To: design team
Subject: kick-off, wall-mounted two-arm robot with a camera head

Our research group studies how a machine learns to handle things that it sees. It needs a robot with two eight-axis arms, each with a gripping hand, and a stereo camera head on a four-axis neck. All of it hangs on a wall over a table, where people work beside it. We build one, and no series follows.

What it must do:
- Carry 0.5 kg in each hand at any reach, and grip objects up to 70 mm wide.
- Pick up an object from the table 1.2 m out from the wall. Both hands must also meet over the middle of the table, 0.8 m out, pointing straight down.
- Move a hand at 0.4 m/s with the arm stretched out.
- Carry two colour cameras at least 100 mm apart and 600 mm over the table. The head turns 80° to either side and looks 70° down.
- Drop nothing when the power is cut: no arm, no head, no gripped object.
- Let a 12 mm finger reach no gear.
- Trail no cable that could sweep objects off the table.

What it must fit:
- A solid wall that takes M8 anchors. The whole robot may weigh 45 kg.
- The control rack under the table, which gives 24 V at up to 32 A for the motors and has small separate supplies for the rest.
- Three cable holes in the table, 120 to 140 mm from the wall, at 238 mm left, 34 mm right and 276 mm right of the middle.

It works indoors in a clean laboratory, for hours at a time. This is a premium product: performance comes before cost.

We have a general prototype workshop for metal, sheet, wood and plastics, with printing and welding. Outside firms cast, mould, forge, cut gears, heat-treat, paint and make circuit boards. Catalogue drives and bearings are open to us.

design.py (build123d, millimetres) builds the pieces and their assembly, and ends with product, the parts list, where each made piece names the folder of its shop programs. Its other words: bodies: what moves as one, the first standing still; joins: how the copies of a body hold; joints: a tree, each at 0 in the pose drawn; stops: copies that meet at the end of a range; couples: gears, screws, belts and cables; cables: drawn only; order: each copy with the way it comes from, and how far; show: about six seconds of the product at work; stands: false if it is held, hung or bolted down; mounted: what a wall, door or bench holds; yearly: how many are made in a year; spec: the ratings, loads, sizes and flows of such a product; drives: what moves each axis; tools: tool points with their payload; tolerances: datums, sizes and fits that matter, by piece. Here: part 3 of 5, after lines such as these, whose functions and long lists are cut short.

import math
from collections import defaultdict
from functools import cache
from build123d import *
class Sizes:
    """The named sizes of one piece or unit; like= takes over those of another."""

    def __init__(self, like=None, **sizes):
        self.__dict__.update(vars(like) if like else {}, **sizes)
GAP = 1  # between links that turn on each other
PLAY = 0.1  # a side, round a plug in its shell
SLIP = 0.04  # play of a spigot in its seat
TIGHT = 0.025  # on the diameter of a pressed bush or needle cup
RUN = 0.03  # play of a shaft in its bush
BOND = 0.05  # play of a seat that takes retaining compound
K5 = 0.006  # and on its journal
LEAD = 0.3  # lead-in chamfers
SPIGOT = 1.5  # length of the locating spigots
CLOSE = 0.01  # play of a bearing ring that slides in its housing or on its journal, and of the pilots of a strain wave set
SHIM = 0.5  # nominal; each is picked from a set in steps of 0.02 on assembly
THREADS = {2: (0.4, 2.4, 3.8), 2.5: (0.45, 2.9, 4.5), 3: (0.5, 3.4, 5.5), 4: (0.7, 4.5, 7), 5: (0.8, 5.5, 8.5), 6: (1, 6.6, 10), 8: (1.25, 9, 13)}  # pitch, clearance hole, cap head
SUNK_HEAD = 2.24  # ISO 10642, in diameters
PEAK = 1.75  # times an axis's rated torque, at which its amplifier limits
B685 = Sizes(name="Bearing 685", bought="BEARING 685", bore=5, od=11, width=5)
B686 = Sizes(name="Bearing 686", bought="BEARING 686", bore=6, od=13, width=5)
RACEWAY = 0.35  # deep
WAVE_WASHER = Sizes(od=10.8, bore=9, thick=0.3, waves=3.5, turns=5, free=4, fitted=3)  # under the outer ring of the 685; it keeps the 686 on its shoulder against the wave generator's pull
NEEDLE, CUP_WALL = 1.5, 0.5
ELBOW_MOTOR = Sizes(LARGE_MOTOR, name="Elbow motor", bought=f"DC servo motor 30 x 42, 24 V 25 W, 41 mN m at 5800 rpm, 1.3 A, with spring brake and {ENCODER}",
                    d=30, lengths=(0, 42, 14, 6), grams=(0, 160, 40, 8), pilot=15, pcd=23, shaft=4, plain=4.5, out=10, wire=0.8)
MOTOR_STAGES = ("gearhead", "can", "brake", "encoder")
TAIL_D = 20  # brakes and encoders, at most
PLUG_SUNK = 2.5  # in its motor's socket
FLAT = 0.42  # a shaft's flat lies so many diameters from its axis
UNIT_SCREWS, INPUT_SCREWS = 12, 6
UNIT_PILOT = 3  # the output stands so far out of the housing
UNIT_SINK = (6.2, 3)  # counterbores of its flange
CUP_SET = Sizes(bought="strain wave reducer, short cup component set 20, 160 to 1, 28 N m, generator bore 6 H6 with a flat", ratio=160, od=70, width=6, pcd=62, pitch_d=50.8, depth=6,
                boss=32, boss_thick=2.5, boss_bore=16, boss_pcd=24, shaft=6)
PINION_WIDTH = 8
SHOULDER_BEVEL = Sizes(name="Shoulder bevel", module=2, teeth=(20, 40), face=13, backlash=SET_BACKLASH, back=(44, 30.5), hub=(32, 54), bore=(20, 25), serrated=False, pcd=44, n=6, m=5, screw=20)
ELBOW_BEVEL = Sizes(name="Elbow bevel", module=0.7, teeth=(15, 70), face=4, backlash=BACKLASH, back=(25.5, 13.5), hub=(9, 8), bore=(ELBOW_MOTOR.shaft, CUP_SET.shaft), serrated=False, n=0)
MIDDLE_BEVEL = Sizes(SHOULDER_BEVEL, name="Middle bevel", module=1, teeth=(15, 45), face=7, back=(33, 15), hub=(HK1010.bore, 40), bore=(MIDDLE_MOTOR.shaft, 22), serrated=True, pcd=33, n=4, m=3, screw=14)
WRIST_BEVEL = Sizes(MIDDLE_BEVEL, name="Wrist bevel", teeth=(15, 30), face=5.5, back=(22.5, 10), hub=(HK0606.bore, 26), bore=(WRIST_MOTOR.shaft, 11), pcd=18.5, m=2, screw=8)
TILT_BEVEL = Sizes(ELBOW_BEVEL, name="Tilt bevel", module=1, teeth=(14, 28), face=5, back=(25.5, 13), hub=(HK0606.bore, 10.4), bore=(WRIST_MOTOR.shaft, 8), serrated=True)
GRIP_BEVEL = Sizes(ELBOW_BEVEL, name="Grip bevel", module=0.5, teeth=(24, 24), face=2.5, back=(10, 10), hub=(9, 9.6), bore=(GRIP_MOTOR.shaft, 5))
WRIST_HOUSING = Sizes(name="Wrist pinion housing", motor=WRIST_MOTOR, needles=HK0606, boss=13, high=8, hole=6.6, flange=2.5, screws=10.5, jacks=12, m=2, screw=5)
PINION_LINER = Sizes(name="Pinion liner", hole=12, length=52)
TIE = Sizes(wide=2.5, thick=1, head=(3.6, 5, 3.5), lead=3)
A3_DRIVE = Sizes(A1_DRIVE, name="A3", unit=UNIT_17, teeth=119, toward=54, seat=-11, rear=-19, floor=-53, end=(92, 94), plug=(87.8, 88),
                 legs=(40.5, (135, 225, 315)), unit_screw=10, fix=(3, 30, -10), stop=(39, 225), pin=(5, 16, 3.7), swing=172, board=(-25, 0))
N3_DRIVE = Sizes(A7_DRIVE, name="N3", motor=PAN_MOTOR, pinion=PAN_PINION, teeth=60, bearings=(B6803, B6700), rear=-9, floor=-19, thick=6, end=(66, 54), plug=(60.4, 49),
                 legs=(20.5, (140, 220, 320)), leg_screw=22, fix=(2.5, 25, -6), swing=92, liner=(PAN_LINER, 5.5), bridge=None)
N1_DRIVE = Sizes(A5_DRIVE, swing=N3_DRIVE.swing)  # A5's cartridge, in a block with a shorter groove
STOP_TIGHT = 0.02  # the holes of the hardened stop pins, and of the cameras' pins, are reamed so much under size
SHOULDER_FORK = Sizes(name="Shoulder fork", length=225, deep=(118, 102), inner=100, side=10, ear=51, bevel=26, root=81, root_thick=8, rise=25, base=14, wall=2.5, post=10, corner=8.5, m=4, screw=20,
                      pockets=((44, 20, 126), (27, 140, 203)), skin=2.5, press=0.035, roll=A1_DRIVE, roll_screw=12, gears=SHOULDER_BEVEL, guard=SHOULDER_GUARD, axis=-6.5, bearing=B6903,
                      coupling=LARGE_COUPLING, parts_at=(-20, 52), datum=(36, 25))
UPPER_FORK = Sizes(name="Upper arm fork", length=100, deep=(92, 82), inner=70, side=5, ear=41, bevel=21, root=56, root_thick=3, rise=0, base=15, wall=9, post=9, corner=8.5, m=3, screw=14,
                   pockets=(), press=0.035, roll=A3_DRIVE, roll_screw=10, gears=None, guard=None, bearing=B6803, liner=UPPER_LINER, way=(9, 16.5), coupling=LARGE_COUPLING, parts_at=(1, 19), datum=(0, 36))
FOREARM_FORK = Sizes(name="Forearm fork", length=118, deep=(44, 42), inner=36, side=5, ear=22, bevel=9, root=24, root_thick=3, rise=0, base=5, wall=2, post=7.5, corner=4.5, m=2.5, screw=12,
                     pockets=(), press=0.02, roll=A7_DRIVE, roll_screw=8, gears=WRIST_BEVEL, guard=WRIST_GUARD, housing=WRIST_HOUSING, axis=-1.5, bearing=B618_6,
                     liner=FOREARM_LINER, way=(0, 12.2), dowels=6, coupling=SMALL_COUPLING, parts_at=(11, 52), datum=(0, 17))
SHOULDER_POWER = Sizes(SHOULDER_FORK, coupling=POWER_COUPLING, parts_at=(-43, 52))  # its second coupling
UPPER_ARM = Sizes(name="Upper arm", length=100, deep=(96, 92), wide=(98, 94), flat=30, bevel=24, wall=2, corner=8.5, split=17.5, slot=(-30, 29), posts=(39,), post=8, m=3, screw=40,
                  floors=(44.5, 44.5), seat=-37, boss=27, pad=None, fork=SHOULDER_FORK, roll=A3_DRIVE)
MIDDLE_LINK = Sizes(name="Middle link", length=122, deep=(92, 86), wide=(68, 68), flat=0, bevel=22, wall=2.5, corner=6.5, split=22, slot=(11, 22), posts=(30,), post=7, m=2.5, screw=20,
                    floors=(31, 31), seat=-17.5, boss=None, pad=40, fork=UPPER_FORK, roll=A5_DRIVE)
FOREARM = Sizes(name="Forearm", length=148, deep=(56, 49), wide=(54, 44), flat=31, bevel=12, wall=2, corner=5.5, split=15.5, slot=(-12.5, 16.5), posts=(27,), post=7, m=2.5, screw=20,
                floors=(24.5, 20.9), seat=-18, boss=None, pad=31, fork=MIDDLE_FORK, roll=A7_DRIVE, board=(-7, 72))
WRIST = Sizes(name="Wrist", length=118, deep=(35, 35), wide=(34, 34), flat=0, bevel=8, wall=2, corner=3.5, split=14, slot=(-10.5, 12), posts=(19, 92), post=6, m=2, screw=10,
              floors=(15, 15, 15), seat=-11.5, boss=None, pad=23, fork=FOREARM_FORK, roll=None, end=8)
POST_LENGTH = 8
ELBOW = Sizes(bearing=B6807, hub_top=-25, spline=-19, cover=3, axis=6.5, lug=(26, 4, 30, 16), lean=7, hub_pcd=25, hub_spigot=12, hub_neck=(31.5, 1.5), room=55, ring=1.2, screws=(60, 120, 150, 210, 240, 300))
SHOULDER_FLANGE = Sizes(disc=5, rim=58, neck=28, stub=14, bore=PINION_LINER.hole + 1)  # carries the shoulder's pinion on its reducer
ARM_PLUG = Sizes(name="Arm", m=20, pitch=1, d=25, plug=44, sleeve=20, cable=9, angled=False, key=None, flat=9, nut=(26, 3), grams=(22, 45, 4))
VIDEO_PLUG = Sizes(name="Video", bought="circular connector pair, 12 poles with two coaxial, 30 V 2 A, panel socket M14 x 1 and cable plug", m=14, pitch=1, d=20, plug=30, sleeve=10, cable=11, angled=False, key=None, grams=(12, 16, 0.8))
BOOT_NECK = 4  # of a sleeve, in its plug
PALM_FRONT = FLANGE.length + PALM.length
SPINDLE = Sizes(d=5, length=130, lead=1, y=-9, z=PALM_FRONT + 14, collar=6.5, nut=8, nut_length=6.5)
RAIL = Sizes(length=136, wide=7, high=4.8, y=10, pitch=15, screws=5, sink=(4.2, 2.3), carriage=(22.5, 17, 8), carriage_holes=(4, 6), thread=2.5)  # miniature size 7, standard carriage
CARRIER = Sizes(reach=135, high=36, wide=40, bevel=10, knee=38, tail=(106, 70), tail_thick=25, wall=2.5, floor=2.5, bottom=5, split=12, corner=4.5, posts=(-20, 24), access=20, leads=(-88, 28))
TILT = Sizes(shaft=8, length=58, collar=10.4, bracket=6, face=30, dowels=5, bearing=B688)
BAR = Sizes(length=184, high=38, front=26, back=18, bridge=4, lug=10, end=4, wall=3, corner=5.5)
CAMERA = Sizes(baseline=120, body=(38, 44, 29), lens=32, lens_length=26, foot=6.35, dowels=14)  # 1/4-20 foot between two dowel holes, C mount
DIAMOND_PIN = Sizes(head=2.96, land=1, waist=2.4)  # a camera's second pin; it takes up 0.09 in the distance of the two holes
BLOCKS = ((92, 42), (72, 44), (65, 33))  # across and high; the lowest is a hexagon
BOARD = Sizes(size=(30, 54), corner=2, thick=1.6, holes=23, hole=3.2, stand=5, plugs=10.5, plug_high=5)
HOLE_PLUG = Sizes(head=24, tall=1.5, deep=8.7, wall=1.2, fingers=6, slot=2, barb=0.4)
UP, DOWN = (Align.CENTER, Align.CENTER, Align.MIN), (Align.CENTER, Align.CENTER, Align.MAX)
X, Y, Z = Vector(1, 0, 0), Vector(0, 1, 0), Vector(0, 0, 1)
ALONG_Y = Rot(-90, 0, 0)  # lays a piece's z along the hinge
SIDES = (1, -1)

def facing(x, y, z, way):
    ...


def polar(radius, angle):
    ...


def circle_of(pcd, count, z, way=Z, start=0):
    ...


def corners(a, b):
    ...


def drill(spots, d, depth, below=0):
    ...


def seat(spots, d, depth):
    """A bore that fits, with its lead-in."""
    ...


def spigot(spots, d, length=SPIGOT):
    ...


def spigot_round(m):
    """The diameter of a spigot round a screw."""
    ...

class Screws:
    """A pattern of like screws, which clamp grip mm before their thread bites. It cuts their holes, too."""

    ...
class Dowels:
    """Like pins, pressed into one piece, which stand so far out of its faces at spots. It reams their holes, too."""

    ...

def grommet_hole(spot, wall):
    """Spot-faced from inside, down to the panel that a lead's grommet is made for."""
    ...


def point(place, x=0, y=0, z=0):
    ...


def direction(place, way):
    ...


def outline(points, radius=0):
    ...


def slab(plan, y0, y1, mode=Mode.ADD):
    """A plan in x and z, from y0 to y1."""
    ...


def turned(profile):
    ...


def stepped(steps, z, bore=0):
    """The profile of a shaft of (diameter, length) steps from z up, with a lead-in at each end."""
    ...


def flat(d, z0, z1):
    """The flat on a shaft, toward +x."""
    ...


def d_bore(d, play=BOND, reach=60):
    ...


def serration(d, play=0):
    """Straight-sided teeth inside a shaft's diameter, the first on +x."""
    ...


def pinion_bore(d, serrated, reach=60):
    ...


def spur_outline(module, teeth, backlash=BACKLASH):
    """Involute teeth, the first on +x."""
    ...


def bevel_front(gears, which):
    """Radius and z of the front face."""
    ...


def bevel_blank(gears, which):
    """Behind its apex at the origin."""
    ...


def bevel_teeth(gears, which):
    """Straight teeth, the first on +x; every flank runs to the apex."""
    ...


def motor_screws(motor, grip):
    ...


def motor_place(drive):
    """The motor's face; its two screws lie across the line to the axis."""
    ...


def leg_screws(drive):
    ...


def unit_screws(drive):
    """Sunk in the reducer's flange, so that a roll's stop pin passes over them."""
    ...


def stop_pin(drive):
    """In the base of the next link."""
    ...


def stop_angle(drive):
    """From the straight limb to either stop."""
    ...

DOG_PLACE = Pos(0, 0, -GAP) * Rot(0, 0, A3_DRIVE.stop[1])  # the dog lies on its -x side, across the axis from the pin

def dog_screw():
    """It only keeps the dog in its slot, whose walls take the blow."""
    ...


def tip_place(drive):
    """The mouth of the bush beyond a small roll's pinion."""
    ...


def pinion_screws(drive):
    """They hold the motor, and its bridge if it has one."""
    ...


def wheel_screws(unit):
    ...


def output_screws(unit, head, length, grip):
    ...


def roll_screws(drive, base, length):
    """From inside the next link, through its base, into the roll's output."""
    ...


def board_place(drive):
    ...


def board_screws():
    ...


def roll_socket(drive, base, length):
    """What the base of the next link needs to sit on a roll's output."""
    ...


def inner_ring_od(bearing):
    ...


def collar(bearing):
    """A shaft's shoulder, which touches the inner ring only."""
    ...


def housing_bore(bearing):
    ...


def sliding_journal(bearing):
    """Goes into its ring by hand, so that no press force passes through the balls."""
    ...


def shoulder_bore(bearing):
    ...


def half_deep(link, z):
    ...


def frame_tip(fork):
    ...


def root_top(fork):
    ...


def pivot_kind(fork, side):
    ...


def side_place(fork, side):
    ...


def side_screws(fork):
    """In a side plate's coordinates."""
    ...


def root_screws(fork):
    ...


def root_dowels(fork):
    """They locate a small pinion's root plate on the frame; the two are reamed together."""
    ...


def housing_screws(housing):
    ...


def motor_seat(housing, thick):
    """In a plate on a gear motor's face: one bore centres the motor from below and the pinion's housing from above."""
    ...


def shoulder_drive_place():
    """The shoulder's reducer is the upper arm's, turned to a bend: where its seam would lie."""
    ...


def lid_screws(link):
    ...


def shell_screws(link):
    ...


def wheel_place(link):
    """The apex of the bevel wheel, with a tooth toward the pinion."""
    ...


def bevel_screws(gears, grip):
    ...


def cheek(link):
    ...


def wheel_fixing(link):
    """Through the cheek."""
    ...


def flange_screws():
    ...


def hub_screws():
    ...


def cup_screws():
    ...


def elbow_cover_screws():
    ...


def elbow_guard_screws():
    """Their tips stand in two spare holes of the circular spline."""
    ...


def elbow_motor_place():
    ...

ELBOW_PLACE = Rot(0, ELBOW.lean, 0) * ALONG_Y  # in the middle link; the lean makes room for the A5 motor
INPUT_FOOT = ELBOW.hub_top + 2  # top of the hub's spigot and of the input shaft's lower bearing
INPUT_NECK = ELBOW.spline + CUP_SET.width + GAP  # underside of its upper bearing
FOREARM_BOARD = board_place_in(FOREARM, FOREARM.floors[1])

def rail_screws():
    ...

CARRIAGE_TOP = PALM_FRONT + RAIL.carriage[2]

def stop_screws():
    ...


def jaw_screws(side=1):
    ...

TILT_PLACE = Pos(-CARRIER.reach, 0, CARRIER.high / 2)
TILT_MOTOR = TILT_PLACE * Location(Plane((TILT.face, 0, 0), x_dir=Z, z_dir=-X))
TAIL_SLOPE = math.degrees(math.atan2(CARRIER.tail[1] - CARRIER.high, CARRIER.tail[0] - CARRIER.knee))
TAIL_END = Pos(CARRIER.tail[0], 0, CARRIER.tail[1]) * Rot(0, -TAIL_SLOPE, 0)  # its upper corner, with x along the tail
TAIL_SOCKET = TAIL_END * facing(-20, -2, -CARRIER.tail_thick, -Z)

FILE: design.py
NOSE_FLOOR = TILT_BEVEL.back[1]  # the tilt bearings' inner faces


def carrier_posts(y, way):
    top = CARRIER.high - 3.5
    return [facing(CARRIER.posts[0], y, top, way), facing(CARRIER.posts[1], y, top, way), TAIL_END * facing(-3.5, y, -CARRIER.tail_thick / 2, way)]


def carrier_screws():
    return Screws("Sunk", 2.5, 14, CARRIER.wide / 2 - CARRIER.split, carrier_posts(CARRIER.wide / 2, Y))


def lead_hole(side):
    return facing(CARRIER.leads[0], side * CARRIER.wide / 2, CARRIER.leads[1], Y * side)


def bracket_screws():
    spots = [TILT_PLACE * facing(TILT.face - TILT.bracket / 2, y, z, Y * y) for y, z in corners(CARRIER.wide / 2, 11.5)]
    return Screws("Sunk", 2.5, 8, CARRIER.floor, spots)


def bracket_dowels():
    """They locate the tilt bracket in the carrier's shell; the two are reamed together"""
    return Dowels(3, 8, CARRIER.floor, [TILT_PLACE * facing(TILT.face - TILT.bracket / 2, CARRIER.floor - CARRIER.wide / 2, side * TILT.dowels, -Y) for side in SIDES])


def tilt_screws():
    y = CARRIER.wide / 2 + GAP + 4.5
    return Screws("Sunk", 3, 30, BAR.front - FLAT * TILT.shaft, [facing(-BAR.front, side * y, 0, -X) for side in SIDES])


def camera_feet():
    return [Pos(CAMERA.body[0] / 2 - BAR.front + 3, side * CAMERA.baseline / 2, -BAR.high / 2) * Rot(180, 0, 0) for side in SIDES]


def camera_dowels():
    """In a foot's coordinates; a round pin and a diamond pin set the camera's yaw"""
    return Dowels(3, 2 * BAR.wall, 0, [Pos(0, side * CAMERA.dowels) for side in SIDES])


@cache
def carrier_shell():
    c, front = CARRIER, -CARRIER.reach - CARRIER.high / 2
    tail = lambda x, z: tuple(point(TAIL_END, x, 0, z)[::2])
    run = lambda z, level: tail((level - tail(0, z)[1]) / math.sin(math.radians(TAIL_SLOPE)), z)
    top, inside, bevel = c.high - c.wall, c.wide / 2 - c.floor, c.bevel - 0.6 * c.wall
    nose = [(front + c.wall + bevel, top), (front + c.wall, top - bevel), (front + c.wall, c.wall + bevel), (front + c.wall + bevel, c.wall)]
    pad, bay = -c.reach + 13, c.posts[0] - POST_LENGTH / 2
    with BuildPart() as body:
        slab(outline([(front + c.bevel, 0), run(-c.tail_thick, 0), tail(0, -c.tail_thick), tail(0, 0), (c.knee, c.high), (front + c.bevel, c.high), (front, c.high - c.bevel), (front, c.bevel)]), -c.wide / 2, c.wide / 2)
        slab(outline([*nose, (bay, c.wall), (bay, top)], c.corner), -NOSE_FLOOR, NOSE_FLOOR, Mode.SUBTRACT)
        rooms = [[(pad, c.wall), (bay, c.wall), (bay, top), (pad, top)],
                 [(bay + POST_LENGTH, c.bottom), (c.posts[1] - POST_LENGTH / 2, c.bottom), (c.posts[1] - POST_LENGTH / 2, top), (bay + POST_LENGTH, top)],
                 [(bay - 12, c.bottom), run(c.wall - c.tail_thick, c.bottom), tail(-7, c.wall - c.tail_thick), tail(-7, -c.wall), run(-c.wall, c.high - 7), (bay - 12, c.high - 7)]]
        for room in rooms:
            slab(outline(room, c.corner), -inside, inside, Mode.SUBTRACT)
        for side in SIDES:
            pocket = [TILT_PLACE * facing(0, side * NOSE_FLOOR, 0, -Y * side)]
            seat(pocket, housing_bore(TILT.bearing), TILT.bearing.width)
            drill(pocket, shoulder_bore(TILT.bearing), c.wide / 2 - NOSE_FLOOR)
            grommet_hole(lead_hole(side), c.floor)
        bracket_screws().clear()
    return body.part


@cache
def make_head_carrier_shell():
    with BuildPart() as half:
        add(carrier_shell())
        split(bisect_by=Plane((0, CARRIER.split, 0), z_dir=Y), keep=Keep.BOTTOM)
        seat(carrier_posts(CARRIER.split, Y), spigot_round(carrier_screws().m) + SLIP, SPIGOT + 0.5)
        carrier_screws().tap()
        bracket_dowels().over(CARRIER.floor)
        roll_socket(N3_DRIVE, CARRIER.bottom, FOREARM_FORK.roll_screw)
        drill([Pos(0, 0, CARRIER.high)], CARRIER.access, CARRIER.wall)  # the driver's way to the pan screws
        drill([TAIL_SOCKET], VIDEO_PLUG.m, CARRIER.wall + 1)
    return half.part


@cache
def make_head_carrier_lid():
    with BuildPart() as half:
        add(carrier_shell())
        split(bisect_by=Plane((0, CARRIER.split, 0), z_dir=Y), keep=Keep.TOP)
        spigot(carrier_posts(CARRIER.split, -Y), spigot_round(carrier_screws().m))
        carrier_screws().clear()
        drill(carrier_posts(CARRIER.split - SPIGOT, -Y), THREADS[2.5][1], SPIGOT)
    return half.part


@cache
def make_tilt_bracket():
    """In the tilt motor's coordinates"""
    with BuildPart() as bracket:
        Box(CARRIER.high - 2 * CARRIER.wall - 1, CARRIER.wide - 2 * CARRIER.floor, TILT.bracket, align=UP)
        motor_seat(WRIST_HOUSING, TILT.bracket)
        bracket_screws().moved(TILT_MOTOR.inverse()).tap()
        bracket_dowels().moved(TILT_MOTOR.inverse()).fast(6.5)
    return bracket.part


TILT_STOP = bevel_front(TILT_BEVEL, 1)[1]  # where the flat ends on which the wheel seats


def tilt_shaft_profile():
    return stepped([(sliding_journal(TILT.bearing), TILT.length / 2 + 2), (TILT.collar, NOSE_FLOOR - 2), (sliding_journal(TILT.bearing), TILT.length / 2 - NOSE_FLOOR)], -TILT.length / 2)


@cache
def make_tilt_shaft():
    """Its flats drive the bevel wheel and seat the camera bar"""
    with BuildPart() as shaft:
        turned(tilt_shaft_profile())
        flat(TILT.shaft, -TILT.length / 2, TILT_STOP)
        flat(TILT.shaft, CARRIER.wide / 2, TILT.length / 2)
        tilt_screws().moved(TILT_SHAFT.inverse()).tap(TILT.shaft)
    return shaft.part


TILT_SHAFT = ALONG_Y * Rot(0, 0, 180)  # in the camera bar, flats forward


@cache
def make_camera_bar():
    notch, inside = CARRIER.wide / 2 + GAP, BAR.high - 2 * BAR.wall
    with BuildPart() as bar:
        with Locations((-BAR.front, 0)):
            Box(BAR.front + BAR.back, BAR.length, BAR.high, align=(Align.MIN, Align.CENTER, Align.CENTER))
        with Locations((BAR.bridge - BAR.front, 0)):  # room for the carrier's nose
            Box(BAR.front + BAR.back, 2 * notch, BAR.high, align=(Align.MIN, Align.CENTER, Align.CENTER), mode=Mode.SUBTRACT)
        window = BAR.length / 2 - BAR.end - notch - BAR.lug
        with BuildSketch(Plane.YZ):
            with Locations(*[(side * (notch + BAR.lug + window / 2), 0) for side in SIDES]):
                RectangleRounded(window, inside, BAR.corner)
        extrude(amount=BAR.front, both=True, mode=Mode.SUBTRACT)
        with Locations((-FLAT * TILT.shaft, 0)):  # seats of the shaft's flats
            Box(BAR.front, 2 * (notch + BAR.lug + 1), TILT.shaft + 2 * PLAY, align=(Align.MIN, Align.CENTER, Align.CENTER), mode=Mode.SUBTRACT)
        tilt_screws().clear()
        drill(camera_feet(), 6.6, BAR.wall)
        for foot in camera_feet():
            camera_dowels().moved(foot).fast(BAR.wall, STOP_TIGHT)
    return bar.part


# ---------------------------------------------------------------- Board


@cache
def make_line_driver_board():
    with BuildPart() as board:
        with BuildSketch():
            RectangleRounded(*BOARD.size, BOARD.corner)
        extrude(amount=BOARD.thick)
        drill(board_screws().spots, BOARD.hole, BOARD.thick)
    return board.part


# ---------------------------------------------------------------- Bought parts


@cache
def make_screw(head, m, length):
    top = m if head == "Cap" else 0
    with BuildPart() as screw:
        rim = {"Cap": [(m / 2, 0), (THREADS[m][2] / 2, 0), (THREADS[m][2] / 2, m)], "Sunk": [(m / 2, (1 - SUNK_HEAD) * m / 2), (SUNK_HEAD * m / 2, 0)], "Set": [(m / 2, 0)]}[head]
        turned([(0, -length), (m / 2, -length), *rim, (0, top)])
        with BuildSketch(Plane.XY.offset(top)):
            RegularPolygon({"Cap": 0.4, "Sunk": 0.32, "Set": 0.22}[head] * m, 6, major_radius=False)
        extrude(amount=-0.45 * m, mode=Mode.SUBTRACT)
    return screw.part


@cache
def sleeve(outer, bore, length):
    with BuildPart() as ring:
        Cylinder(outer / 2, length, align=UP)
        if bore:
            Hole(bore / 2)
    return ring.part


@cache
def make_dowel(d, length):
    """Oversize as sold."""
    with BuildPart() as pin:
        turned(stepped([(d + K5, length)], 0))
    return pin.part


@cache
def make_diamond_pin():
    """A shank for the camera bar, and a head that is relieved to two lands, on +x and -x."""
    pins, p = camera_dowels(), DIAMOND_PIN
    half, r = pins.length / 2, pins.d / 2
    with BuildPart() as pin:
        turned(stepped([(p.head, half), (pins.d + K5, half)], 0))
        with BuildSketch():
            Circle(pins.d)
            Polygon((r, p.land / 2), (0, p.waist / 2), (-r, p.land / 2), (-r, -p.land / 2), (0, -p.waist / 2), (r, -p.land / 2), align=None, mode=Mode.SUBTRACT)
        extrude(amount=half, mode=Mode.SUBTRACT)
    return pin.part


def make_bearing_shim(bearing):
    return sleeve(bearing.od - 2 * PLAY, shoulder_bore(bearing), SHIM)


def make_pivot_shim(bearing):
    """Between a pivot's collar and its inner ring. The one on the wheel's side sets the bevel gears' backlash, and the other takes up the end float."""
    return sleeve(collar(bearing), bearing.bore + PLAY, SHIM)


def make_pinion_shim():
    return sleeve(SHOULDER_FLANGE.neck, SHOULDER_BEVEL.bore[0] + PLAY, SHIM)


@cache
def make_wave_washer():
    """Flat wire, wound crest to crest; its end turns are seated, half a wire deep in the faces that they press on."""
    w = WAVE_WASHER
    pitch = w.free / (w.turns + 1)
    wound = lambda angle: pitch * (angle / 360 - w.turns / 2) - (pitch - w.thick - CLOSE) / 2 * math.cos(math.radians(w.waves * angle))
    level = lambda angle: min(max(w.fitted / 2 + wound(angle), 0), w.fitted)
    with BuildPart() as washer:
        for start in range(0, 360 * w.turns, 180):
            with BuildSketch(*[Plane((*polar((w.od + w.bore) / 4, a), level(a)), x_dir=polar(1, a), z_dir=polar(1, a + 90)) for a in range(start, start + 181, 10)]):
                Rectangle((w.od - w.bore) / 2, w.thick)
            loft(ruled=True)
    return washer.part


def ball_row(bearing, radius, gap):
    """The raceway in an inner ring, or with a gap the balls that run in it; square"""
    floor, low, high = inner_ring_od(bearing) / 2 - RACEWAY + gap, bearing.width / 3 + gap, 2 * bearing.width / 3 - gap
    return [(radius, low), (floor, low), (floor, high), (radius, high)]


@cache
def make_inner_ring(bearing):
    bore, od = bearing.bore / 2, inner_ring_od(bearing) / 2
    with BuildPart() as ring:
        turned([(bore, 0), (od, 0), *ball_row(bearing, od, 0), (od, bearing.width), (bore, bearing.width)])
    return ring.part


@cache
def make_outer_ring(bearing):
    """With its balls and sunk shields."""
    r, land, od, top = inner_ring_od(bearing) / 2 + 0.2, shoulder_bore(bearing) / 2 - 0.2, bearing.od / 2, bearing.width
    with BuildPart() as ring:
        turned([(r, 0.3), (land, 0.3), (land, 0), (od, 0), (od, top), (land, top), (land, top - 0.3), (r, top - 0.3), *ball_row(bearing, r, RUN)[::-1]])
    return ring.part


def make_bush(bush):
    """Oversize as sold."""
    return sleeve(bush.od + TIGHT, bush.bore + RUN, bush.width)


@cache
def make_needle_cup(bearing):
    with BuildPart() as cup:
        Cylinder(bearing.od / 2, bearing.width)
        fillet(cup.edges().filter_by(GeomType.CIRCLE), 0.8 * CUP_WALL)
        Cylinder(bearing.od / 2 - CUP_WALL, bearing.width - 2 * CUP_WALL, mode=Mode.SUBTRACT)
        Hole(bearing.bore / 2 + 0.2 * NEEDLE)
    return cup.part


@cache
def make_needles(bearing):
    middle, room = (bearing.bore + NEEDLE) / 2, bearing.width - 2 * CUP_WALL
    with BuildPart() as cage:
        Cylinder(middle + 0.25 * NEEDLE, room - 0.2)
        Cylinder(middle - 0.2 * NEEDLE, room, mode=Mode.SUBTRACT)
        with PolarLocations(middle, bearing.needles):
            Cylinder(NEEDLE / 2 - 0.01, room - 0.4 * NEEDLE - 0.6)
    return cage.part


def front_stage(motor):
    return 0 if motor.lengths[0] else 1


def stage_d(motor, stage):
    return motor.d if stage < 2 else min(TAIL_D, motor.d - 4) - 2 * (stage == 3 and motor.lengths[2] > 0)


def motor_thread_depth(motor):
    return 2 * motor.m + 0.5


def socket_place(motor):
    """The floor of the socket in a motor's side, toward +x."""
    return Location(Plane((stage_d(motor, motor.socket) / 2 - PLUG_SUNK, 0, -sum(motor.lengths[:motor.socket]) - motor.plug[1] / 2 - LEAD), x_dir=Y, z_dir=X))


def plug_length(motor):
    return PLUG_SUNK + (motor.d - stage_d(motor, motor.socket)) / 2


def keyed(wide, thick):
    """A plug's section, with one corner cut as its key."""
    x, y, key = wide / 2, thick / 2, thick / 3
    return outline([(-x, -y), (x, -y), (x, y - key), (x - key, y), (-x, y)])


@cache
def make_motor_plug(motor):
    with BuildPart() as plug:
        extrude(socket_place(motor) * keyed(*motor.plug), amount=plug_length(motor), dir=X)
    return plug.part


@cache
def make_coupling_half(coupling, side):
    """The socket, side -1, or the plug that enters it; they meet at the origin."""
    wide, thick, long = coupling.size
    with BuildPart() as half:
        Box(wide, thick, long / 2, align=UP if side > 0 else DOWN)
        extrude(keyed(wide - 2, thick - 2), amount=long / 4, dir=-Z, mode=Mode.ADD if side > 0 else Mode.SUBTRACT)
    return half.part


@cache
def make_motor_stage(motor, stage):
    """Gearhead, can, brake or encoder, behind the mounting face."""
    with BuildPart() as body:
        with Locations((0, 0, -sum(motor.lengths[:stage]))):
            Cylinder(stage_d(motor, stage) / 2, motor.lengths[stage], align=DOWN)
        chamfer(body.edges().filter_by(GeomType.CIRCLE), 0.4)
        if stage == front_stage(motor):
            Cylinder(motor.pilot / 2, SPIGOT, align=UP)
            drill([Pos(0, 0, SPIGOT)], motor.shaft + 0.1, SPIGOT + 2 * motor.shaft)
            motor_screws(motor, 0).tap(motor_thread_depth(motor))
        if stage == motor.socket:
            add(make_motor_plug(motor), mode=Mode.SUBTRACT)
    return body.part


@cache
def make_motor_shaft(motor):
    with BuildPart() as shaft:
        turned(stepped([(motor.shaft, motor.out + 2 * motor.shaft), *([(motor.tip.bore, motor.tip.width)] if motor.tip else [])], -2 * motor.shaft))
        if motor.serrated:
            with BuildSketch(Plane.XY.offset(motor.plain)):
                Circle(motor.shaft)
                add(serration(motor.shaft), mode=Mode.SUBTRACT)
            extrude(amount=motor.out - motor.plain, mode=Mode.SUBTRACT)
        else:
            flat(motor.shaft, motor.plain, motor.out)
    return shaft.part


@cache
def make_reducer_housing(unit):
    with BuildPart() as case:
        with Locations((0, 0, -unit.depth)):
            Cylinder(unit.body / 2, unit.depth + unit.out_z - UNIT_PILOT, align=UP)
        chamfer(case.edges().filter_by(GeomType.CIRCLE), 0.8)
        Cylinder(unit.od / 2, unit.flange, align=UP)
        drill(circle_of(unit.pcd, UNIT_SCREWS, unit.flange), 3.5, unit.flange)
        drill(circle_of(unit.pcd, UNIT_SCREWS, unit.flange), *UNIT_SINK)
        drill([Pos(0, 0, unit.out_z)], unit.out_d + 0.9, unit.out_z - 2)
        Hole(unit.shaft / 2 + 0.45)
    return case.part


@cache
def make_reducer_output(unit):
    with BuildPart() as disc:
        turned(stepped([(unit.out_d, unit.out_z - 2.3)], 2.3, unit.shaft + 0.9))
        output_screws(unit, "Cap", 0, 0).tap(1.5 * unit.out_m)
    return disc.part


@cache
def make_reducer_input(unit):
    end = -unit.depth - 0.4 - unit.input_z
    with BuildPart() as shaft:
        turned(stepped([(unit.in_d, end), (unit.shaft, unit.out_z + 1 - unit.input_z - end)], unit.input_z, unit.bore))
        wheel_screws(unit).tap(4.5)
    return shaft.part


def make_loom_guard(drive):
    """Keeps the loom off a reducer's spinning input shaft."""
    unit = drive.unit
    return sleeve(unit.guard - BOND, unit.guard - 2, drive.seat + unit.out_z + 1 - drive.floor + drive.thick)


@cache
def make_circular_spline():
    with BuildPart() as ring:
        turned(stepped([(CUP_SET.od, CUP_SET.width)], ELBOW.spline, CUP_SET.pitch_d + 0.1))
        drill(circle_of(CUP_SET.pcd, 12, ELBOW.spline + CUP_SET.width), 3.5, CUP_SET.width)
    return ring.part

@cache
def make_flexspline():
    r, low, top, boss = CUP_SET.pitch_d / 2 - 0.15, ELBOW.hub_top, ELBOW.spline + CUP_SET.width, CUP_SET.boss / 2
    with BuildPart() as cup:
        turned([(CUP_SET.boss_bore / 2, low), (r - 2, low), (r, low + 2), (r, top), (r - 0.8, top), (r - 0.8, low + 2.3), (r - 2.3, low + 0.6), (boss, low + 0.6),
                (boss, low + CUP_SET.boss_thick), (CUP_SET.boss_bore / 2, low + CUP_SET.boss_thick)])
        cup_screws().clear()
    return cup.part


@cache
def make_wave_generator():
    r, top = CUP_SET.pitch_d / 2 - 1.1, ELBOW.spline + CUP_SET.width
    with BuildPart() as plug:
        turned([(0, ELBOW.spline), (r, ELBOW.spline), (r, top), (r - 1.2, top), (r - 1.2, top - 2), (r - 4.5, top - 2), (r - 4.5, top), (4, top), (4, INPUT_NECK), (0, INPUT_NECK)])
        d_bore(CUP_SET.shaft, 0)
        with Locations((0, 0, ELBOW.spline)):
            Cone(CUP_SET.shaft / 2 + 0.5, CUP_SET.shaft / 2 - 0.5, 1, align=UP, mode=Mode.SUBTRACT)
    return plug.part


@cache
def make_pinion(pinion):
    with BuildPart() as gear:
        extrude(spur_outline(pinion.module, pinion.teeth), amount=PINION_WIDTH, dir=Z)
        pinion_bore(pinion.bore, pinion.serrated)
    return gear.part


@cache
def make_bevel_pinion(gears):
    with BuildPart() as gear:
        bevel_blank(gears, 0)
        pinion_bore(gears.bore[0], gears.serrated)
        bevel_teeth(gears, 0)
    return gear.part


GRIP_SET_SCREW = Screws("Set", 2, 2.5, 0, [facing(GRIP_BEVEL.bore[1] / 2 + 2.5, 0, -GRIP_BEVEL.back[1] + 1.7, X)])
WHEEL_LINKS = {SHOULDER_BEVEL: UPPER_ARM, MIDDLE_BEVEL: FOREARM, WRIST_BEVEL: WRIST}


def wheel_thread_depth(gears):
    return gears.screw - cheek(WHEEL_LINKS[gears]) + 0.8


@cache
def make_bevel_wheel(gears):
    with BuildPart() as gear:
        bevel_blank(gears, 1)
        if gears.n:  # screwed to a cheek
            Hole(gears.bore[1] / 2)
            bevel_screws(gears, 0).tap(wheel_thread_depth(gears))
        elif gears is GRIP_BEVEL:
            Hole(gears.bore[1] / 2)
            GRIP_SET_SCREW.tap(gears.bore[1] / 2 + 2.5)
        else:
            d_bore(gears.bore[1])
        bevel_teeth(gears, 1)
    return gear.part


@cache
def make_twin_screw():
    """Right-hand thread on one end and left-hand on the other, with a collar between gear and bush."""
    half, lug = SPINDLE.length / 2, GRIP_BEVEL.back[1]
    with BuildPart() as screw:
        turned(stepped([(SPINDLE.d, half - 3), (SPINDLE.collar, lug + 3 - PLAY), (SPINDLE.d, half - lug + PLAY)], -half))
    return screw.part


def make_screw_nut():
    return sleeve(SPINDLE.nut - BOND, SPINDLE.d + 0.1, SPINDLE.nut_length)


@cache
def make_rail():
    with BuildPart() as rail:
        with Locations((0, RAIL.y, PALM_FRONT)):
            Box(RAIL.length, RAIL.wide, RAIL.high, align=UP)
        with Locations(*[(0, RAIL.y + side * RAIL.wide / 2, PALM_FRONT + 3.2) for side in SIDES]):
            Box(RAIL.length, 1.2, 1.2, mode=Mode.SUBTRACT)  # ball tracks
        rail_screws().clear()
        drill(rail_screws().spots, RAIL.sink[0], RAIL.high, -RAIL.high)
        stop_screws().tap(RAIL.high)
    return rail.part


@cache
def make_carriage():
    """In the gripper's coordinates, with its middle at x = 0."""
    long, wide, high = RAIL.carriage
    with BuildPart() as block:
        with Locations((0, RAIL.y, CARRIAGE_TOP)):
            Box(long, wide, high - 1.5, align=DOWN)
        with Locations((0, RAIL.y, PALM_FRONT)):
            Box(long, RAIL.wide + 0.1, RAIL.high + 0.05, align=UP, mode=Mode.SUBTRACT)
        with Locations(*[(0, RAIL.y + side * (RAIL.wide / 2 + 0.05), PALM_FRONT + 3.2) for side in SIDES]):
            Box(long, 1.2, 1.1)  # the rows of balls
        jaw_screws(0).tap(RAIL.thread)
    return block.part


def key_place(plug):
    return Rot(0, 0, plug.key) * Pos(plug.m / 2, 0, 4)


@cache
def make_socket(plug):
    with BuildPart() as socket:
        turned([(0, -9), (plug.m / 2, -9), (plug.m / 2, 0), (plug.d / 2 + 1, 0), (plug.d / 2 + 1, 3), (plug.m / 2, 3), (plug.m / 2, 10), (0, 10)])
        if plug.key:
            with Locations((plug.flat, 0, 0)):
                Box(plug.m, plug.m, 9, align=(Align.MIN, Align.CENTER, Align.MAX), mode=Mode.SUBTRACT)
            with Locations(key_place(plug)):
                Box(2, 2, 6, align=UP)
    return socket.part


@cache
def make_socket_nut():
    across, thick = ARM_PLUG.nut
    with BuildPart() as nut:
        add(sleeve(across, ARM_PLUG.m, thick))
        with PolarLocations(across / 2, 4, 45):
            Box(2, 3, thick, align=UP, mode=Mode.SUBTRACT)
    return nut.part


def plug_mouth(plug):
    """Where the cable leaves: at the end, or toward +x of an angled plug."""
    return facing(plug.d / 2 + 1, 0, plug.plug - plug.cable / 2 - 4.5, X) if plug.angled else Pos(0, 0, plug.plug)


@cache
def make_plug(plug):
    r, top = plug.d / 2, plug.plug
    with BuildPart() as body:
        turned([(plug.m / 2, 4), (r, 4), (r, 0.45 * top), (0.88 * r, 0.47 * top), (0.88 * r, top - 2), (0.7 * r, top), (0, top), (0, 10), (plug.m / 2, 10)])
        if plug.angled:
            with Locations(plug_mouth(plug)):
                Cylinder(plug.cable / 2 + 2, r, align=DOWN)
        drill([plug_mouth(plug)], plug.cable + 1.2, BOOT_NECK)
        if plug.key:
            with Locations(key_place(plug)):
                Box(2.2, 2.2, 6, align=UP, mode=Mode.SUBTRACT)
    return body.part


@cache
def make_plug_sleeve(plug):
    with BuildPart() as boot:
        with Locations(plug_mouth(plug)):
            Cone(plug.cable / 2 + 1.5, plug.cable / 2 + 1, plug.sleeve, align=UP)
            Cylinder(plug.cable / 2 + 0.6, BOOT_NECK, align=DOWN)
            Hole(plug.cable / 2 + 0.1)
    return boot.part


@cache
def make_grommet(g):
    with BuildPart() as ring:
        with Locations((0, 0, g.lip / 2), (0, 0, -g.panel - g.lip / 2)):
            Cylinder(g.od / 2, g.lip)
        fillet(ring.edges().filter_by(GeomType.CIRCLE), 0.4 * g.lip)
        Cylinder(g.hole / 2, g.panel, align=DOWN)
        Hole(g.bore / 2)
    return ring.part


def make_liner(liner):
    return sleeve(liner.hole - BOND, liner.hole - 2, liner.length)


@cache
def make_cable_tie():
    """Drawn tight round a lead, behind its grommet."""
    r = TIE.lead / 2
    with BuildPart() as tie:
        Cylinder(r + TIE.thick, TIE.wide, align=DOWN)
        with Locations((r, 0)):
            Box(*TIE.head, align=(Align.MIN, Align.CENTER, Align.MAX))
        Hole(r)
    return tie.part


@cache
def make_hole_plug():
    p, r, under = HOLE_PLUG, CARRIER.access / 2 - BOND, -CARRIER.wall - PLAY
    with BuildPart() as cap:
        turned([(0, 0), (r - p.wall, 0), (r - p.wall, -p.deep), (r - 0.5, -p.deep), (r + BOND + p.barb, under), (r, under), (r, 0), (p.head / 2, 0), (p.head / 2, p.tall - LEAD), (p.head / 2 - 1, p.tall), (0, p.tall)])
        with Locations((0, 0, -0.8)), PolarLocations(r, p.fingers):
            Box(4 * p.wall, p.slot, p.deep, align=DOWN, mode=Mode.SUBTRACT)
    return cap.part


def make_board_spacer():
    return sleeve(6, 3.2, BOARD.stand)


@cache
def make_camera():
    """Its foot is the origin."""
    with BuildPart() as camera:
        Box(*CAMERA.body, align=UP)
        fillet(camera.edges().filter_by(Axis.X), 2)
        drill([facing(0, 0, 0, -Z)], CAMERA.foot, 7)
        camera_dowels().moved(Rot(180, 0, 0)).under(0, BAR.wall + 1)
    return camera.part


@cache
def make_lens():
    r, long = CAMERA.lens / 2, CAMERA.lens_length
    with BuildPart() as lens:
        turned([(0, 0), (12.7, 0), (12.7, 4), (r - 1, 4), (r - 1, 10), (r, 10), (r, 16), (r - 1, 16), (r - 1, 19), (r, 19), (r, long), (r - 2, long), (r - 5, long - 4), (0, long - 3)])
    return lens.part


@cache
def make_camera_screw():
    with BuildPart() as screw:
        turned([(0, -9), (CAMERA.foot / 2, -9), (CAMERA.foot / 2, 0), (5.5, 0), (5.5, 1.5), (3.5, 3.3), (0, 3.3)])
        with BuildSketch(Plane.XY.offset(3.3)):
            RegularPolygon(2, 6, major_radius=False)
        extrude(amount=-2.2, mode=Mode.SUBTRACT)
    return screw.part


@cache
def make_large_block():
    with BuildPart() as block:
        with BuildSketch():
            RegularPolygon(BLOCKS[0][0] / 2, 6, major_radius=False, rotation=30)
        extrude(amount=BLOCKS[0][1])
    return block.part


@cache
def round_block(d, high):
    with BuildPart() as block:
        Cylinder(d / 2, high, align=UP)
    return block.part


def make_middle_block():
    return round_block(*BLOCKS[1])


def make_small_block():
    return round_block(*BLOCKS[2])


# ---------------------------------------------------------------- Assembly
# Every screw and panel socket is set with medium threadlocker, and gears and lead screw are greased.
# "glue" is a toughened cyanoacrylate on nylon and rubber, and a medium-strength retaining compound on gears and nuts: serrations and flats carry the torque, and a puller takes a pinion off cold.

FIXED = "wall"
places, bodies = defaultdict(list), defaultdict(list, {FIXED: []})
joins, joints, couples, drives, stops, tools, cables, mounted = [], [], [], [], [], [], [], []
screw_kinds, dowel_kinds = {}, {}


def put(piece, place, body):
    places[piece].append(place)
    bodies[body].append(copy := f"{piece}-{len(places[piece])}")
    return copy


class Bench:
    """A group of pieces, and the steps in which it goes together."""

    def __init__(self, name):
        self.name, self.steps = name, []

    def add(self, what, place=None, way=Z, travel=60):
        """Copies or a finished group arrive along way, which is given in the coordinates of place."""
        if isinstance(what, Bench):
            self.steps.append({"group": what.name, "steps": what.steps})
            what = "@" + what.name
        step = {"put": what if isinstance(what, list) else [what]}
        self.steps.append({**step, "from": direction(place, way), "travel": travel} if place else step)
        return what

    def screw(self, screws, place, body):
        screw_kinds[screws.name] = screws
        rows = defaultdict(list)
        for spot in screws.spots:
            rows[tuple(round(v, 3) for v in direction(place * spot, Z))].append(place * spot)
        return [copy for row in rows.values() for copy in self.add([put(screws.name, spot, body) for spot in row], row[0], Z, screws.length + 40)]

    def bearing(self, bearing, place, housing, outer_body, inner_body, way=Z):
        """Presses a bearing into its housing by its outer ring, and gives its inner ring."""
        outer, inner = put(f"{bearing.name} outer ring", place, outer_body), put(f"{bearing.name} inner ring", place, inner_body)
        self.add([outer, inner], place, way, 110)
        joins.append([outer, housing, "press"])
        return inner

    def journal(self, bearing, place, shaft, outer_body, inner_body, way=Z):
        """Presses a bearing onto its shaft by its inner ring, and gives its outer ring."""
        outer, inner = put(f"{bearing.name} outer ring", place, outer_body), put(f"{bearing.name} inner ring", place, inner_body)
        self.add([outer, inner], place, way, 30)
        joins.append([inner, shaft, "press"])
        return outer

    def line(self, liner, mouth, host, body):
        joins.append([self.add(put(liner.name, mouth * Pos(0, 0, -liner.length), body), mouth, Z, max(30, liner.length + 10)), host, "glue"])

    def pin(self, dowels, place, host, body):
        dowel_kinds[dowels.name] = dowels
        pins = self.add([put(dowels.name, place * spot * Pos(0, 0, dowels.out - dowels.length), body) for spot in dowels.spots], place * dowels.spots[0], Z, dowels.length + 20)
        joins.extend([copy, host, "press"] for copy in pins)
        return pins

    def board(self, place, body):
        self.add(put("Line driver board", place, body), place, Z, 70)
        self.screw(Screws("Cap", 3, 6, BOARD.thick, board_screws().spots), place, body)

    def press(self, bush, mouth, host, body, travel=30):
        joins.append([self.add(put(bush.name, mouth * Pos(0, 0, -bush.width), body), mouth, Z, travel), host, "press"])

    def grommet(self, grommet, mouth, host, body):
        joins.append([self.add(put(grommet.name, mouth, body), mouth, Z, 20), host, "snap"])
        self.steps.append({"put": [put("Cable tie", mouth * Pos(0, 0, -grommet.panel - grommet.lip), body)], "in_place": "tied"})  # the lead's strain relief

    def connector(self, plug, place, body):
        _, case = self.add([put(f"{plug.name} {half}", place, body) for half in ("socket", "plug")], place, Z, 30)
        boot = self.add(put(f"{(ARM_PLUG if plug.key else plug).name} plug sleeve", place, body), place * plug_mouth(plug), Z, 2 * BOOT_NECK)
        joins.append([boot, case, "press"])


def hinge(name, parent, child, place, way=Z, **more):
    joints.append({"name": name, "type": "hinge", "on": parent, "moves": child, "at": point(place), "axis": direction(place, way), **more})


class Axle:
    """A driven hinge, and the link that it moves."""

    def __init__(self, name, table, angle, parent, child, place, way):
        (low, high), self.rated, self.speed = table
        self.name, self.angle, self.parent, self.child, self.place = name, angle, parent, child, place
        self.moved = place * Rot(*(way * angle))
        hinge(name, parent, child, place, way, range=[low - angle, high - angle])


def servo(motor, place, body, axle, turn):
    """A motor whose shaft stands at the angle turn. It gives its parts, and the place and body of its shaft."""
    parts = [put(f"{motor.name} {name}", place, body) for name, length in zip(MOTOR_STAGES, motor.lengths) if length]
    rotor = Sizes(body=f"{axle.name} motor", place=place * Rot(0, 0, turn))
    rotor.shaft = put(f"{motor.name} {motor.end}", rotor.place, rotor.body)
    rotor.parts = [*parts, put(f"{motor.name} plug", place, body), rotor.shaft]
    hinge(rotor.body, body, rotor.body, place)
    drives.append({"joint": axle.name, "by": [parts[0], rotor.shaft], "rated": axle.rated, "peak": round(PEAK * axle.rated, 1), "speed": axle.speed, "brake": motor.lengths[2] > 0})
    return rotor


def geared(follower, driver, ratio, between, **more):
    couples.append({"follows": follower, "drive": driver, "ratio": ratio, "between": between, **more})


def carrier_group(drive, place, body, axle, wheel_angle, spindle=None):
    """Motor and pinion on their carrier, in mesh with a wheel that stands at wheel_angle. A small roll's spindle goes in first."""
    bench, face = Bench(f"{axle.name} motor carrier"), place * motor_place(drive)
    carrier = bench.add(put(f"{drive.name} motor carrier", place, body))
    if spindle:
        rear = drive.bearings[1]
        bench.press(drive.motor.bush, face * Pos(0, 0, drive.thick), carrier, body)
        bench.add(put(f"{rear.name} shim", place * Pos(0, 0, drive.floor - rear.width - SHIM), body), place, Z, 40)
        bench.add(spindle, place, Z, 40)
    rotor = servo(drive.motor, face, body, axle, 90 + (180 - (wheel_angle - drive.toward) * drive.teeth) / drive.pinion.teeth)
    bench.add(rotor.parts, face, -Z, 30)
    if not drive.bridge:
        bench.screw(pinion_screws(drive), face, body)
    rotor.carrier, rotor.pinion = carrier, bench.add(put(drive.pinion.name, rotor.place * Pos(0, 0, drive.motor.plain), rotor.body), face, Z, 60)
    joins.append([rotor.pinion, rotor.shaft, "glue"])
    if drive.bridge:
        bridge = Bench(f"{axle.name} bridge")
        bridge.press(drive.motor.tip, place * tip_place(drive), bridge.add(put(f"{drive.name} bridge", face, body)), body)
        bench.add(bridge, face, Z, 40)
        bench.screw(pinion_screws(drive), face, body)
    return bench, rotor


def strain_wave_drive(drive, place, block, body, axle, out_joint, out_body, out_angle, board=False):
    """A hollow reducer in its block, with spur wheel and motor behind it."""
    unit, seat_place, spin = drive.unit, place * Pos(0, 0, drive.seat), f"{axle.name} reducer input"
    bench = Bench(f"{axle.name} drive")
    bench.add(block)
    housing, shaft = put(f"{unit.name} housing", seat_place, body), put(f"{unit.name} input", seat_place, spin)
    output = put(f"{unit.name} output", seat_place * Rot(0, 0, out_angle), out_body)
    bench.add([housing, output, shaft], place, Z, 60)
    bench.screw(unit_screws(drive), place, body)
    if drive is A3_DRIVE and out_joint == axle.name:
        axle.stop = bench.add(put("Stop dog", place * DOG_PLACE, body), place, Z, 30)
        bench.screw(dog_screw(), place * DOG_PLACE, body)
    wheel = bench.add(put(f"{drive.name} input wheel", seat_place, spin), place, -Z, 30)
    bench.screw(wheel_screws(unit), seat_place, spin)
    hinge(spin, body, spin, seat_place)
    geared(spin, out_joint, -unit.ratio, [shaft, output], unit=True)
    carrier, rotor = carrier_group(drive, place, body, axle, 0)
    geared(rotor.body, spin, -drive.teeth / drive.pinion.teeth, [rotor.pinion, wheel])
    bench.add(carrier, place, -Z, 60)
    bench.screw(leg_screws(drive), place, body)
    bench.guard = bench.add(put(f"{drive.name} loom guard", place * Pos(0, 0, drive.floor - drive.thick), body), place, -Z, 160)
    joins.append([bench.guard, rotor.carrier, "glue"])
    if board:
        at = place * board_place(drive)
        bench.add([put("Board spacer", at * Pos(0, side * BOARD.holes, -BOARD.stand), body) for side in SIDES], at, Z, 100)
        bench.add(put("Line driver board", at, body), at, Z, 100)
        bench.screw(board_screws(), at, body)
    return bench


def roll_drive(drive, axle, board=False):
    """The cartridge that turns the next link."""
    place, body = axle.place, axle.parent
    axle.drive = drive
    axle.stop = block = put("N1 end block" if drive is N1_DRIVE else f"{drive.name} end block", place, body)
    if drive.unit:
        return strain_wave_drive(drive, place, block, body, axle, axle.name, axle.child, axle.angle, board)
    (front, rear), (liner, mouth) = drive.bearings, drive.liner
    bench, spindle, back = Bench(f"{axle.name} drive"), Bench(f"{axle.name} spindle"), place * Pos(0, 0, drive.floor - rear.width)
    shaft = spindle.add(put(f"{drive.name} gear shaft", axle.moved, axle.child))
    _, rear_ring = spindle.add([put(f"{rear.name} outer ring", back, body), put(f"{rear.name} inner ring", back, axle.child)], place, -Z, 30)
    core, rotor = carrier_group(drive, place, body, axle, axle.angle, spindle)
    bench.add(block)
    front_ring = bench.bearing(front, place * Pos(0, 0, drive.front), block, body, axle.child, -Z)
    if not drive.bridge:
        bench.press(drive.motor.tip, place * tip_place(drive), block, body)
    bench.add(core, place, -Z, 40)  # against a tube that backs the front bearing's inner ring through the open block
    bench.screw(leg_screws(drive), place, body)
    bench.line(liner, axle.moved * Pos(0, 0, mouth), shaft, axle.child)
    joins.extend([[front_ring, shaft, "press"], [rear_ring, shaft, "press"]])
    geared(rotor.body, axle.name, -drive.teeth / drive.pinion.teeth, [rotor.pinion, shaft])
    return bench


def roll_stop(bench, axle, host):
    """The pin that ends a roll's travel a little past the controller's range, before the loom is wound up."""
    pin, = bench.pin(stop_pin(axle.drive), axle.moved, host, axle.child)
    stops.extend({"joint": axle.name, "at": round(side * stop_angle(axle.drive) - axle.angle, 2), "between": [pin, axle.stop]} for side in SIDES)


def pinion_turn(gears, angle):
    """Where a bevel pinion stands when the wheel on its -y side has turned by angle."""
    return -90 + (180 - angle * gears.teeth[1]) / gears.teeth[0]


def motor_and_housing(bench, housing, face, thick, body, axle, turn):
    """A gear motor under its plate, and the pinion's housing over it."""
    rotor, top, group = servo(housing.motor, face, body, axle, turn), face * Pos(0, 0, thick), Bench(f"{axle.name} pinion housing")
    bench.add(rotor.parts, face, -Z, 30)
    bench.screw(motor_screws(housing.motor, thick), face, body)
    boss, middle = group.add(put(housing.name, top, body)), top * Pos(0, 0, housing.high - 2 * PLAY - housing.needles.width / 2)
    cup, _ = group.add([put(f"{housing.needles.name} {part}", middle, body) for part in ("cup", "needles")], face, Z, 30)  # the needles stay with their cup
    joins.append([cup, boss, "press"])
    bench.add(group, face, Z, 30)
    bench.screw(housing_screws(housing), top, body)
    return rotor


def bend_drive(fork, place, axle):
    """The root plate with what it carries. It gives the group, the pinion and the pinion's joint."""
    body, gears = axle.parent, fork.gears
    root, turn, apex = put(f"{fork.name} root", place, body), pinion_turn(gears, axle.angle), place * Pos(0, fork.axis, fork.length)
    if fork is SHOULDER_FORK:
        spin, at = f"{axle.name} pinion", place * shoulder_drive_place()
        hinge(spin, body, spin, apex)
        bench = strain_wave_drive(A3_DRIVE, at, root, body, axle, spin, spin, turn, True)
        output = at * Pos(0, 0, A3_DRIVE.seat) * Rot(0, 0, turn)
        shaft = bench.add(put("Pinion flange", output, spin), place, Z, 30)
        bench.screw(flange_screws(), output, spin)
        bench.line(PINION_LINER, apex * Pos(0, 0, GAP - fork.guard.cone[0]), bench.guard, body)  # it stands still, clear of the flange that turns round it
        bench.add(put("Pinion shim", apex * Pos(0, 0, -gears.back[0] - SHIM), spin), place, Z, 30)
    else:
        bench = Bench(f"{axle.name} drive")
        bench.add(root)
        bench.pin(root_dowels(fork), place, root, body)
        bench.line(fork.liner, place * Pos(*fork.way, root_top(fork)), root, body)
        rotor = motor_and_housing(bench, fork.housing, place * Pos(0, fork.axis, frame_tip(fork)), fork.root_thick, body, axle, turn)
        spin, shaft = rotor.body, rotor.shaft
    pinion = bench.add(put(f"{gears.name} pinion", apex * Rot(0, 0, turn), spin), place, Z, 30)
    joins.append([pinion, shaft, "glue"])
    return bench, pinion, spin


def elbow_drive(bench, housing, axle):
    """Builds the short cup set into the middle link's shell: the flexspline is the upper arm's, the circular spline the link's."""
    at, still, body, spin = axle.moved * ELBOW_PLACE, axle.place * ALONG_Y, axle.child, f"{axle.name} reducer input"
    axle_end, outside = Bench(f"{axle.name} hub and bearing"), at * Pos(0, 0, -MIDDLE_LINK.wide[0] / 2)
    hub = axle_end.add(put("Elbow hub", still, axle.parent))
    main = axle_end.journal(ELBOW.bearing, outside, hub, body, axle.parent)
    bench.add(axle_end, at, -Z, 30)  # pressed in by the outer ring
    spline, cup, wave = put("Circular spline", at, body), put("Flexspline", still, axle.parent), put("Wave generator", at, spin)
    bench.add(put("Elbow bearing ring", at, body), at, Z, 70)
    bench.add(cup, at, Z, 70)
    bench.screw(cup_screws(), still, axle.parent)
    bench.add(spline, at, Z, 70)
    bench.add(put("Wave washer", at * Pos(0, 0, INPUT_FOOT - B685.width - WAVE_WASHER.fitted), axle.parent), at, Z, 70)
    head = Bench(f"{axle.name} input stage")
    cover = head.add(put("Elbow cover", at, body))
    head.bearing(B686, at * Pos(0, 0, INPUT_NECK), cover, body, spin, -Z)
    core = Bench(f"{axle.name} wave generator")
    shaft = core.add(put("Elbow input shaft", at, spin))
    core.add(wave, at, Z, 30)
    core.journal(B685, at * Pos(0, 0, INPUT_FOOT - B685.width), shaft, axle.parent, spin, -Z)
    head.add(core, at, -Z, 30)
    wheel = head.add(put("Elbow bevel wheel", at * Pos(0, 0, ELBOW.axis), spin), at, Z, 40)
    face, motor = at * elbow_motor_place(), Bench(f"{axle.name} motor and pinion")
    rotor = servo(ELBOW_MOTOR, face, body, axle, 90)
    motor.add(rotor.parts)
    pinion = motor.add(put("Elbow bevel pinion", rotor.place * Pos(0, 0, ELBOW.lug[0] + ELBOW.lug[1]), rotor.body), face, Z, 20)
    head.add(motor, face, -Z, 30)
    head.screw(motor_screws(ELBOW_MOTOR, ELBOW.lug[1]), face, body)
    bench.add(head, at, Z, 70)
    bench.screw(elbow_cover_screws(), at, body)
    bench.add(put("Elbow guard", at, body), at, Z, 70)
    bench.screw(elbow_guard_screws(), at, body)
    joins.extend([[main, housing, "press"], [wave, shaft, "press"], [pinion, rotor.shaft, "glue"], [wheel, shaft, "glue"]])
    hinge(spin, body, spin, at)
    geared(spin, axle.name, CUP_SET.ratio, [wave, cup], unit=True)
    geared(rotor.body, spin, -ELBOW_BEVEL.teeth[1] / ELBOW_BEVEL.teeth[0], [pinion, wheel])


def close_shell(bench, link, place, body, cartridge):
    """Lays the next roll's cartridge in the shell, and screws the lid on."""
    if cartridge:
        bench.add(cartridge, place, Y, link.wide[0] + 10)
    lid = bench.add(put(f"{link.name} lid", place, body), place, Y, 60)
    bench.screw(lid_screws(link), place, body)
    if cartridge:
        bench.screw(shell_screws(link), place, body)
    return lid


def coupling_place(fork):
    """On the frame's wall; in the short upper arm fork, under the root."""
    (y, along), thick = fork.parts_at, fork.coupling.size[1]
    if fork is UPPER_FORK:
        return Location(Plane((along, y, frame_tip(fork) - thick / 2), x_dir=X, z_dir=-Y))
    return Location(Plane((half_deep(fork, along) - fork.wall, y, along), x_dir=Y, z_dir=(fork.deep[1] - fork.deep[0], 0, 2 * fork.length))) * Pos(0, thick / 2)


def fork_and_tongue(bench, fork, link, roll, bend, cartridge):
    """One fork on its roll, with the tongue that bends in it."""
    place, body, at = roll.moved, roll.child, bend.moved
    base = Bench(f"{roll.name} fork frame")
    host = base.add(put(f"{fork.name} frame", place, body))
    roll_stop(base, roll, host)
    bench.add(base, place, Z, 30)
    bench.screw(roll_screws(fork.roll, fork.base, fork.roll_screw), place, body)
    tongue = Bench(f"{bend.name} tongue")
    housing = tongue.add(put(f"{link.name} shell", at, bend.child))
    bearing_place = lambda side: at * facing(0, side * (link.wide[0] / 2 - pivot_kind(fork, side).bearing.width), 0, Y * side)
    if gears := fork.gears:
        drive, pinion, spin = bend_drive(fork, place, bend)
        bench.add(drive, place, Z, frame_tip(fork) + 20)
        size, seat_place = gears.name.split()[0], at * wheel_place(link)
        _, wheel = [tongue.add(put(name, seat_place, bend.child), at, Y, link.wide[0]) for name in (f"{size} wheel ring", f"{gears.name} wheel")]
        tongue.screw(wheel_fixing(link), seat_place, bend.child)
        tongue.bearing(fork.bearing, bearing_place(-1), housing, bend.child, body)
        tongue.add(put(fork.guard.name, bend.place, body), at, Y, 2 * link.wide[0])
        geared(spin, bend.name, -gears.teeth[1] / gears.teeth[0], [pinion, wheel])
    else:
        host = bench.add(put(f"{fork.name} root", place, body), place, Z, 30)
        bench.line(fork.liner, place * Pos(*fork.way, root_top(fork)), host, body)
        elbow_drive(tongue, housing, bend)
    bench.screw(root_screws(fork), place, body)
    if link is FOREARM:
        tongue.board(at * FOREARM_BOARD, bend.child)
    lid = close_shell(tongue, link, at, bend.child, cartridge)
    tongue.bearing(pivot_kind(fork, 1).bearing, bearing_place(1), lid, bend.child, body)
    bench.add(tongue, place, Z, 80)
    for parting in (fork, SHOULDER_POWER) if fork is SHOULDER_FORK else (fork,):
        socket, _ = bench.add([put(f"{parting.coupling.name} {half}", place * coupling_place(parting), body) for half in ("socket", "plug")], place, Y * fork.parts_at[0], fork.inner)
        joins.append([socket, host, "glue"])
    for side in SIDES:
        ear, on = Bench(f"{bend.name} ear {side:+}"), place * side_place(fork, side)
        if gears or side > 0:
            plate = ear.add(put(f"{fork.name} side", on, body))
            pin = ear.add(put(f"{pivot_kind(fork, side).name} pivot", on * Pos(0, fork.length), body), on, -Z, 20)
            ear.add(put(f"{pivot_kind(fork, side).bearing.name} pivot shim", on * Pos(0, fork.length, -GAP), body), on, -Z, 20)  # grease holds it there
            joins.append([pin, plate, "press"])
            bench.add(ear, on, Z, 30)
        else:
            bench.add(put(f"{fork.name} driven side", on, body), on, Z, 30)
            bench.screw(hub_screws(), bend.place * ALONG_Y, body)
        bench.screw(side_screws(fork), on, body)
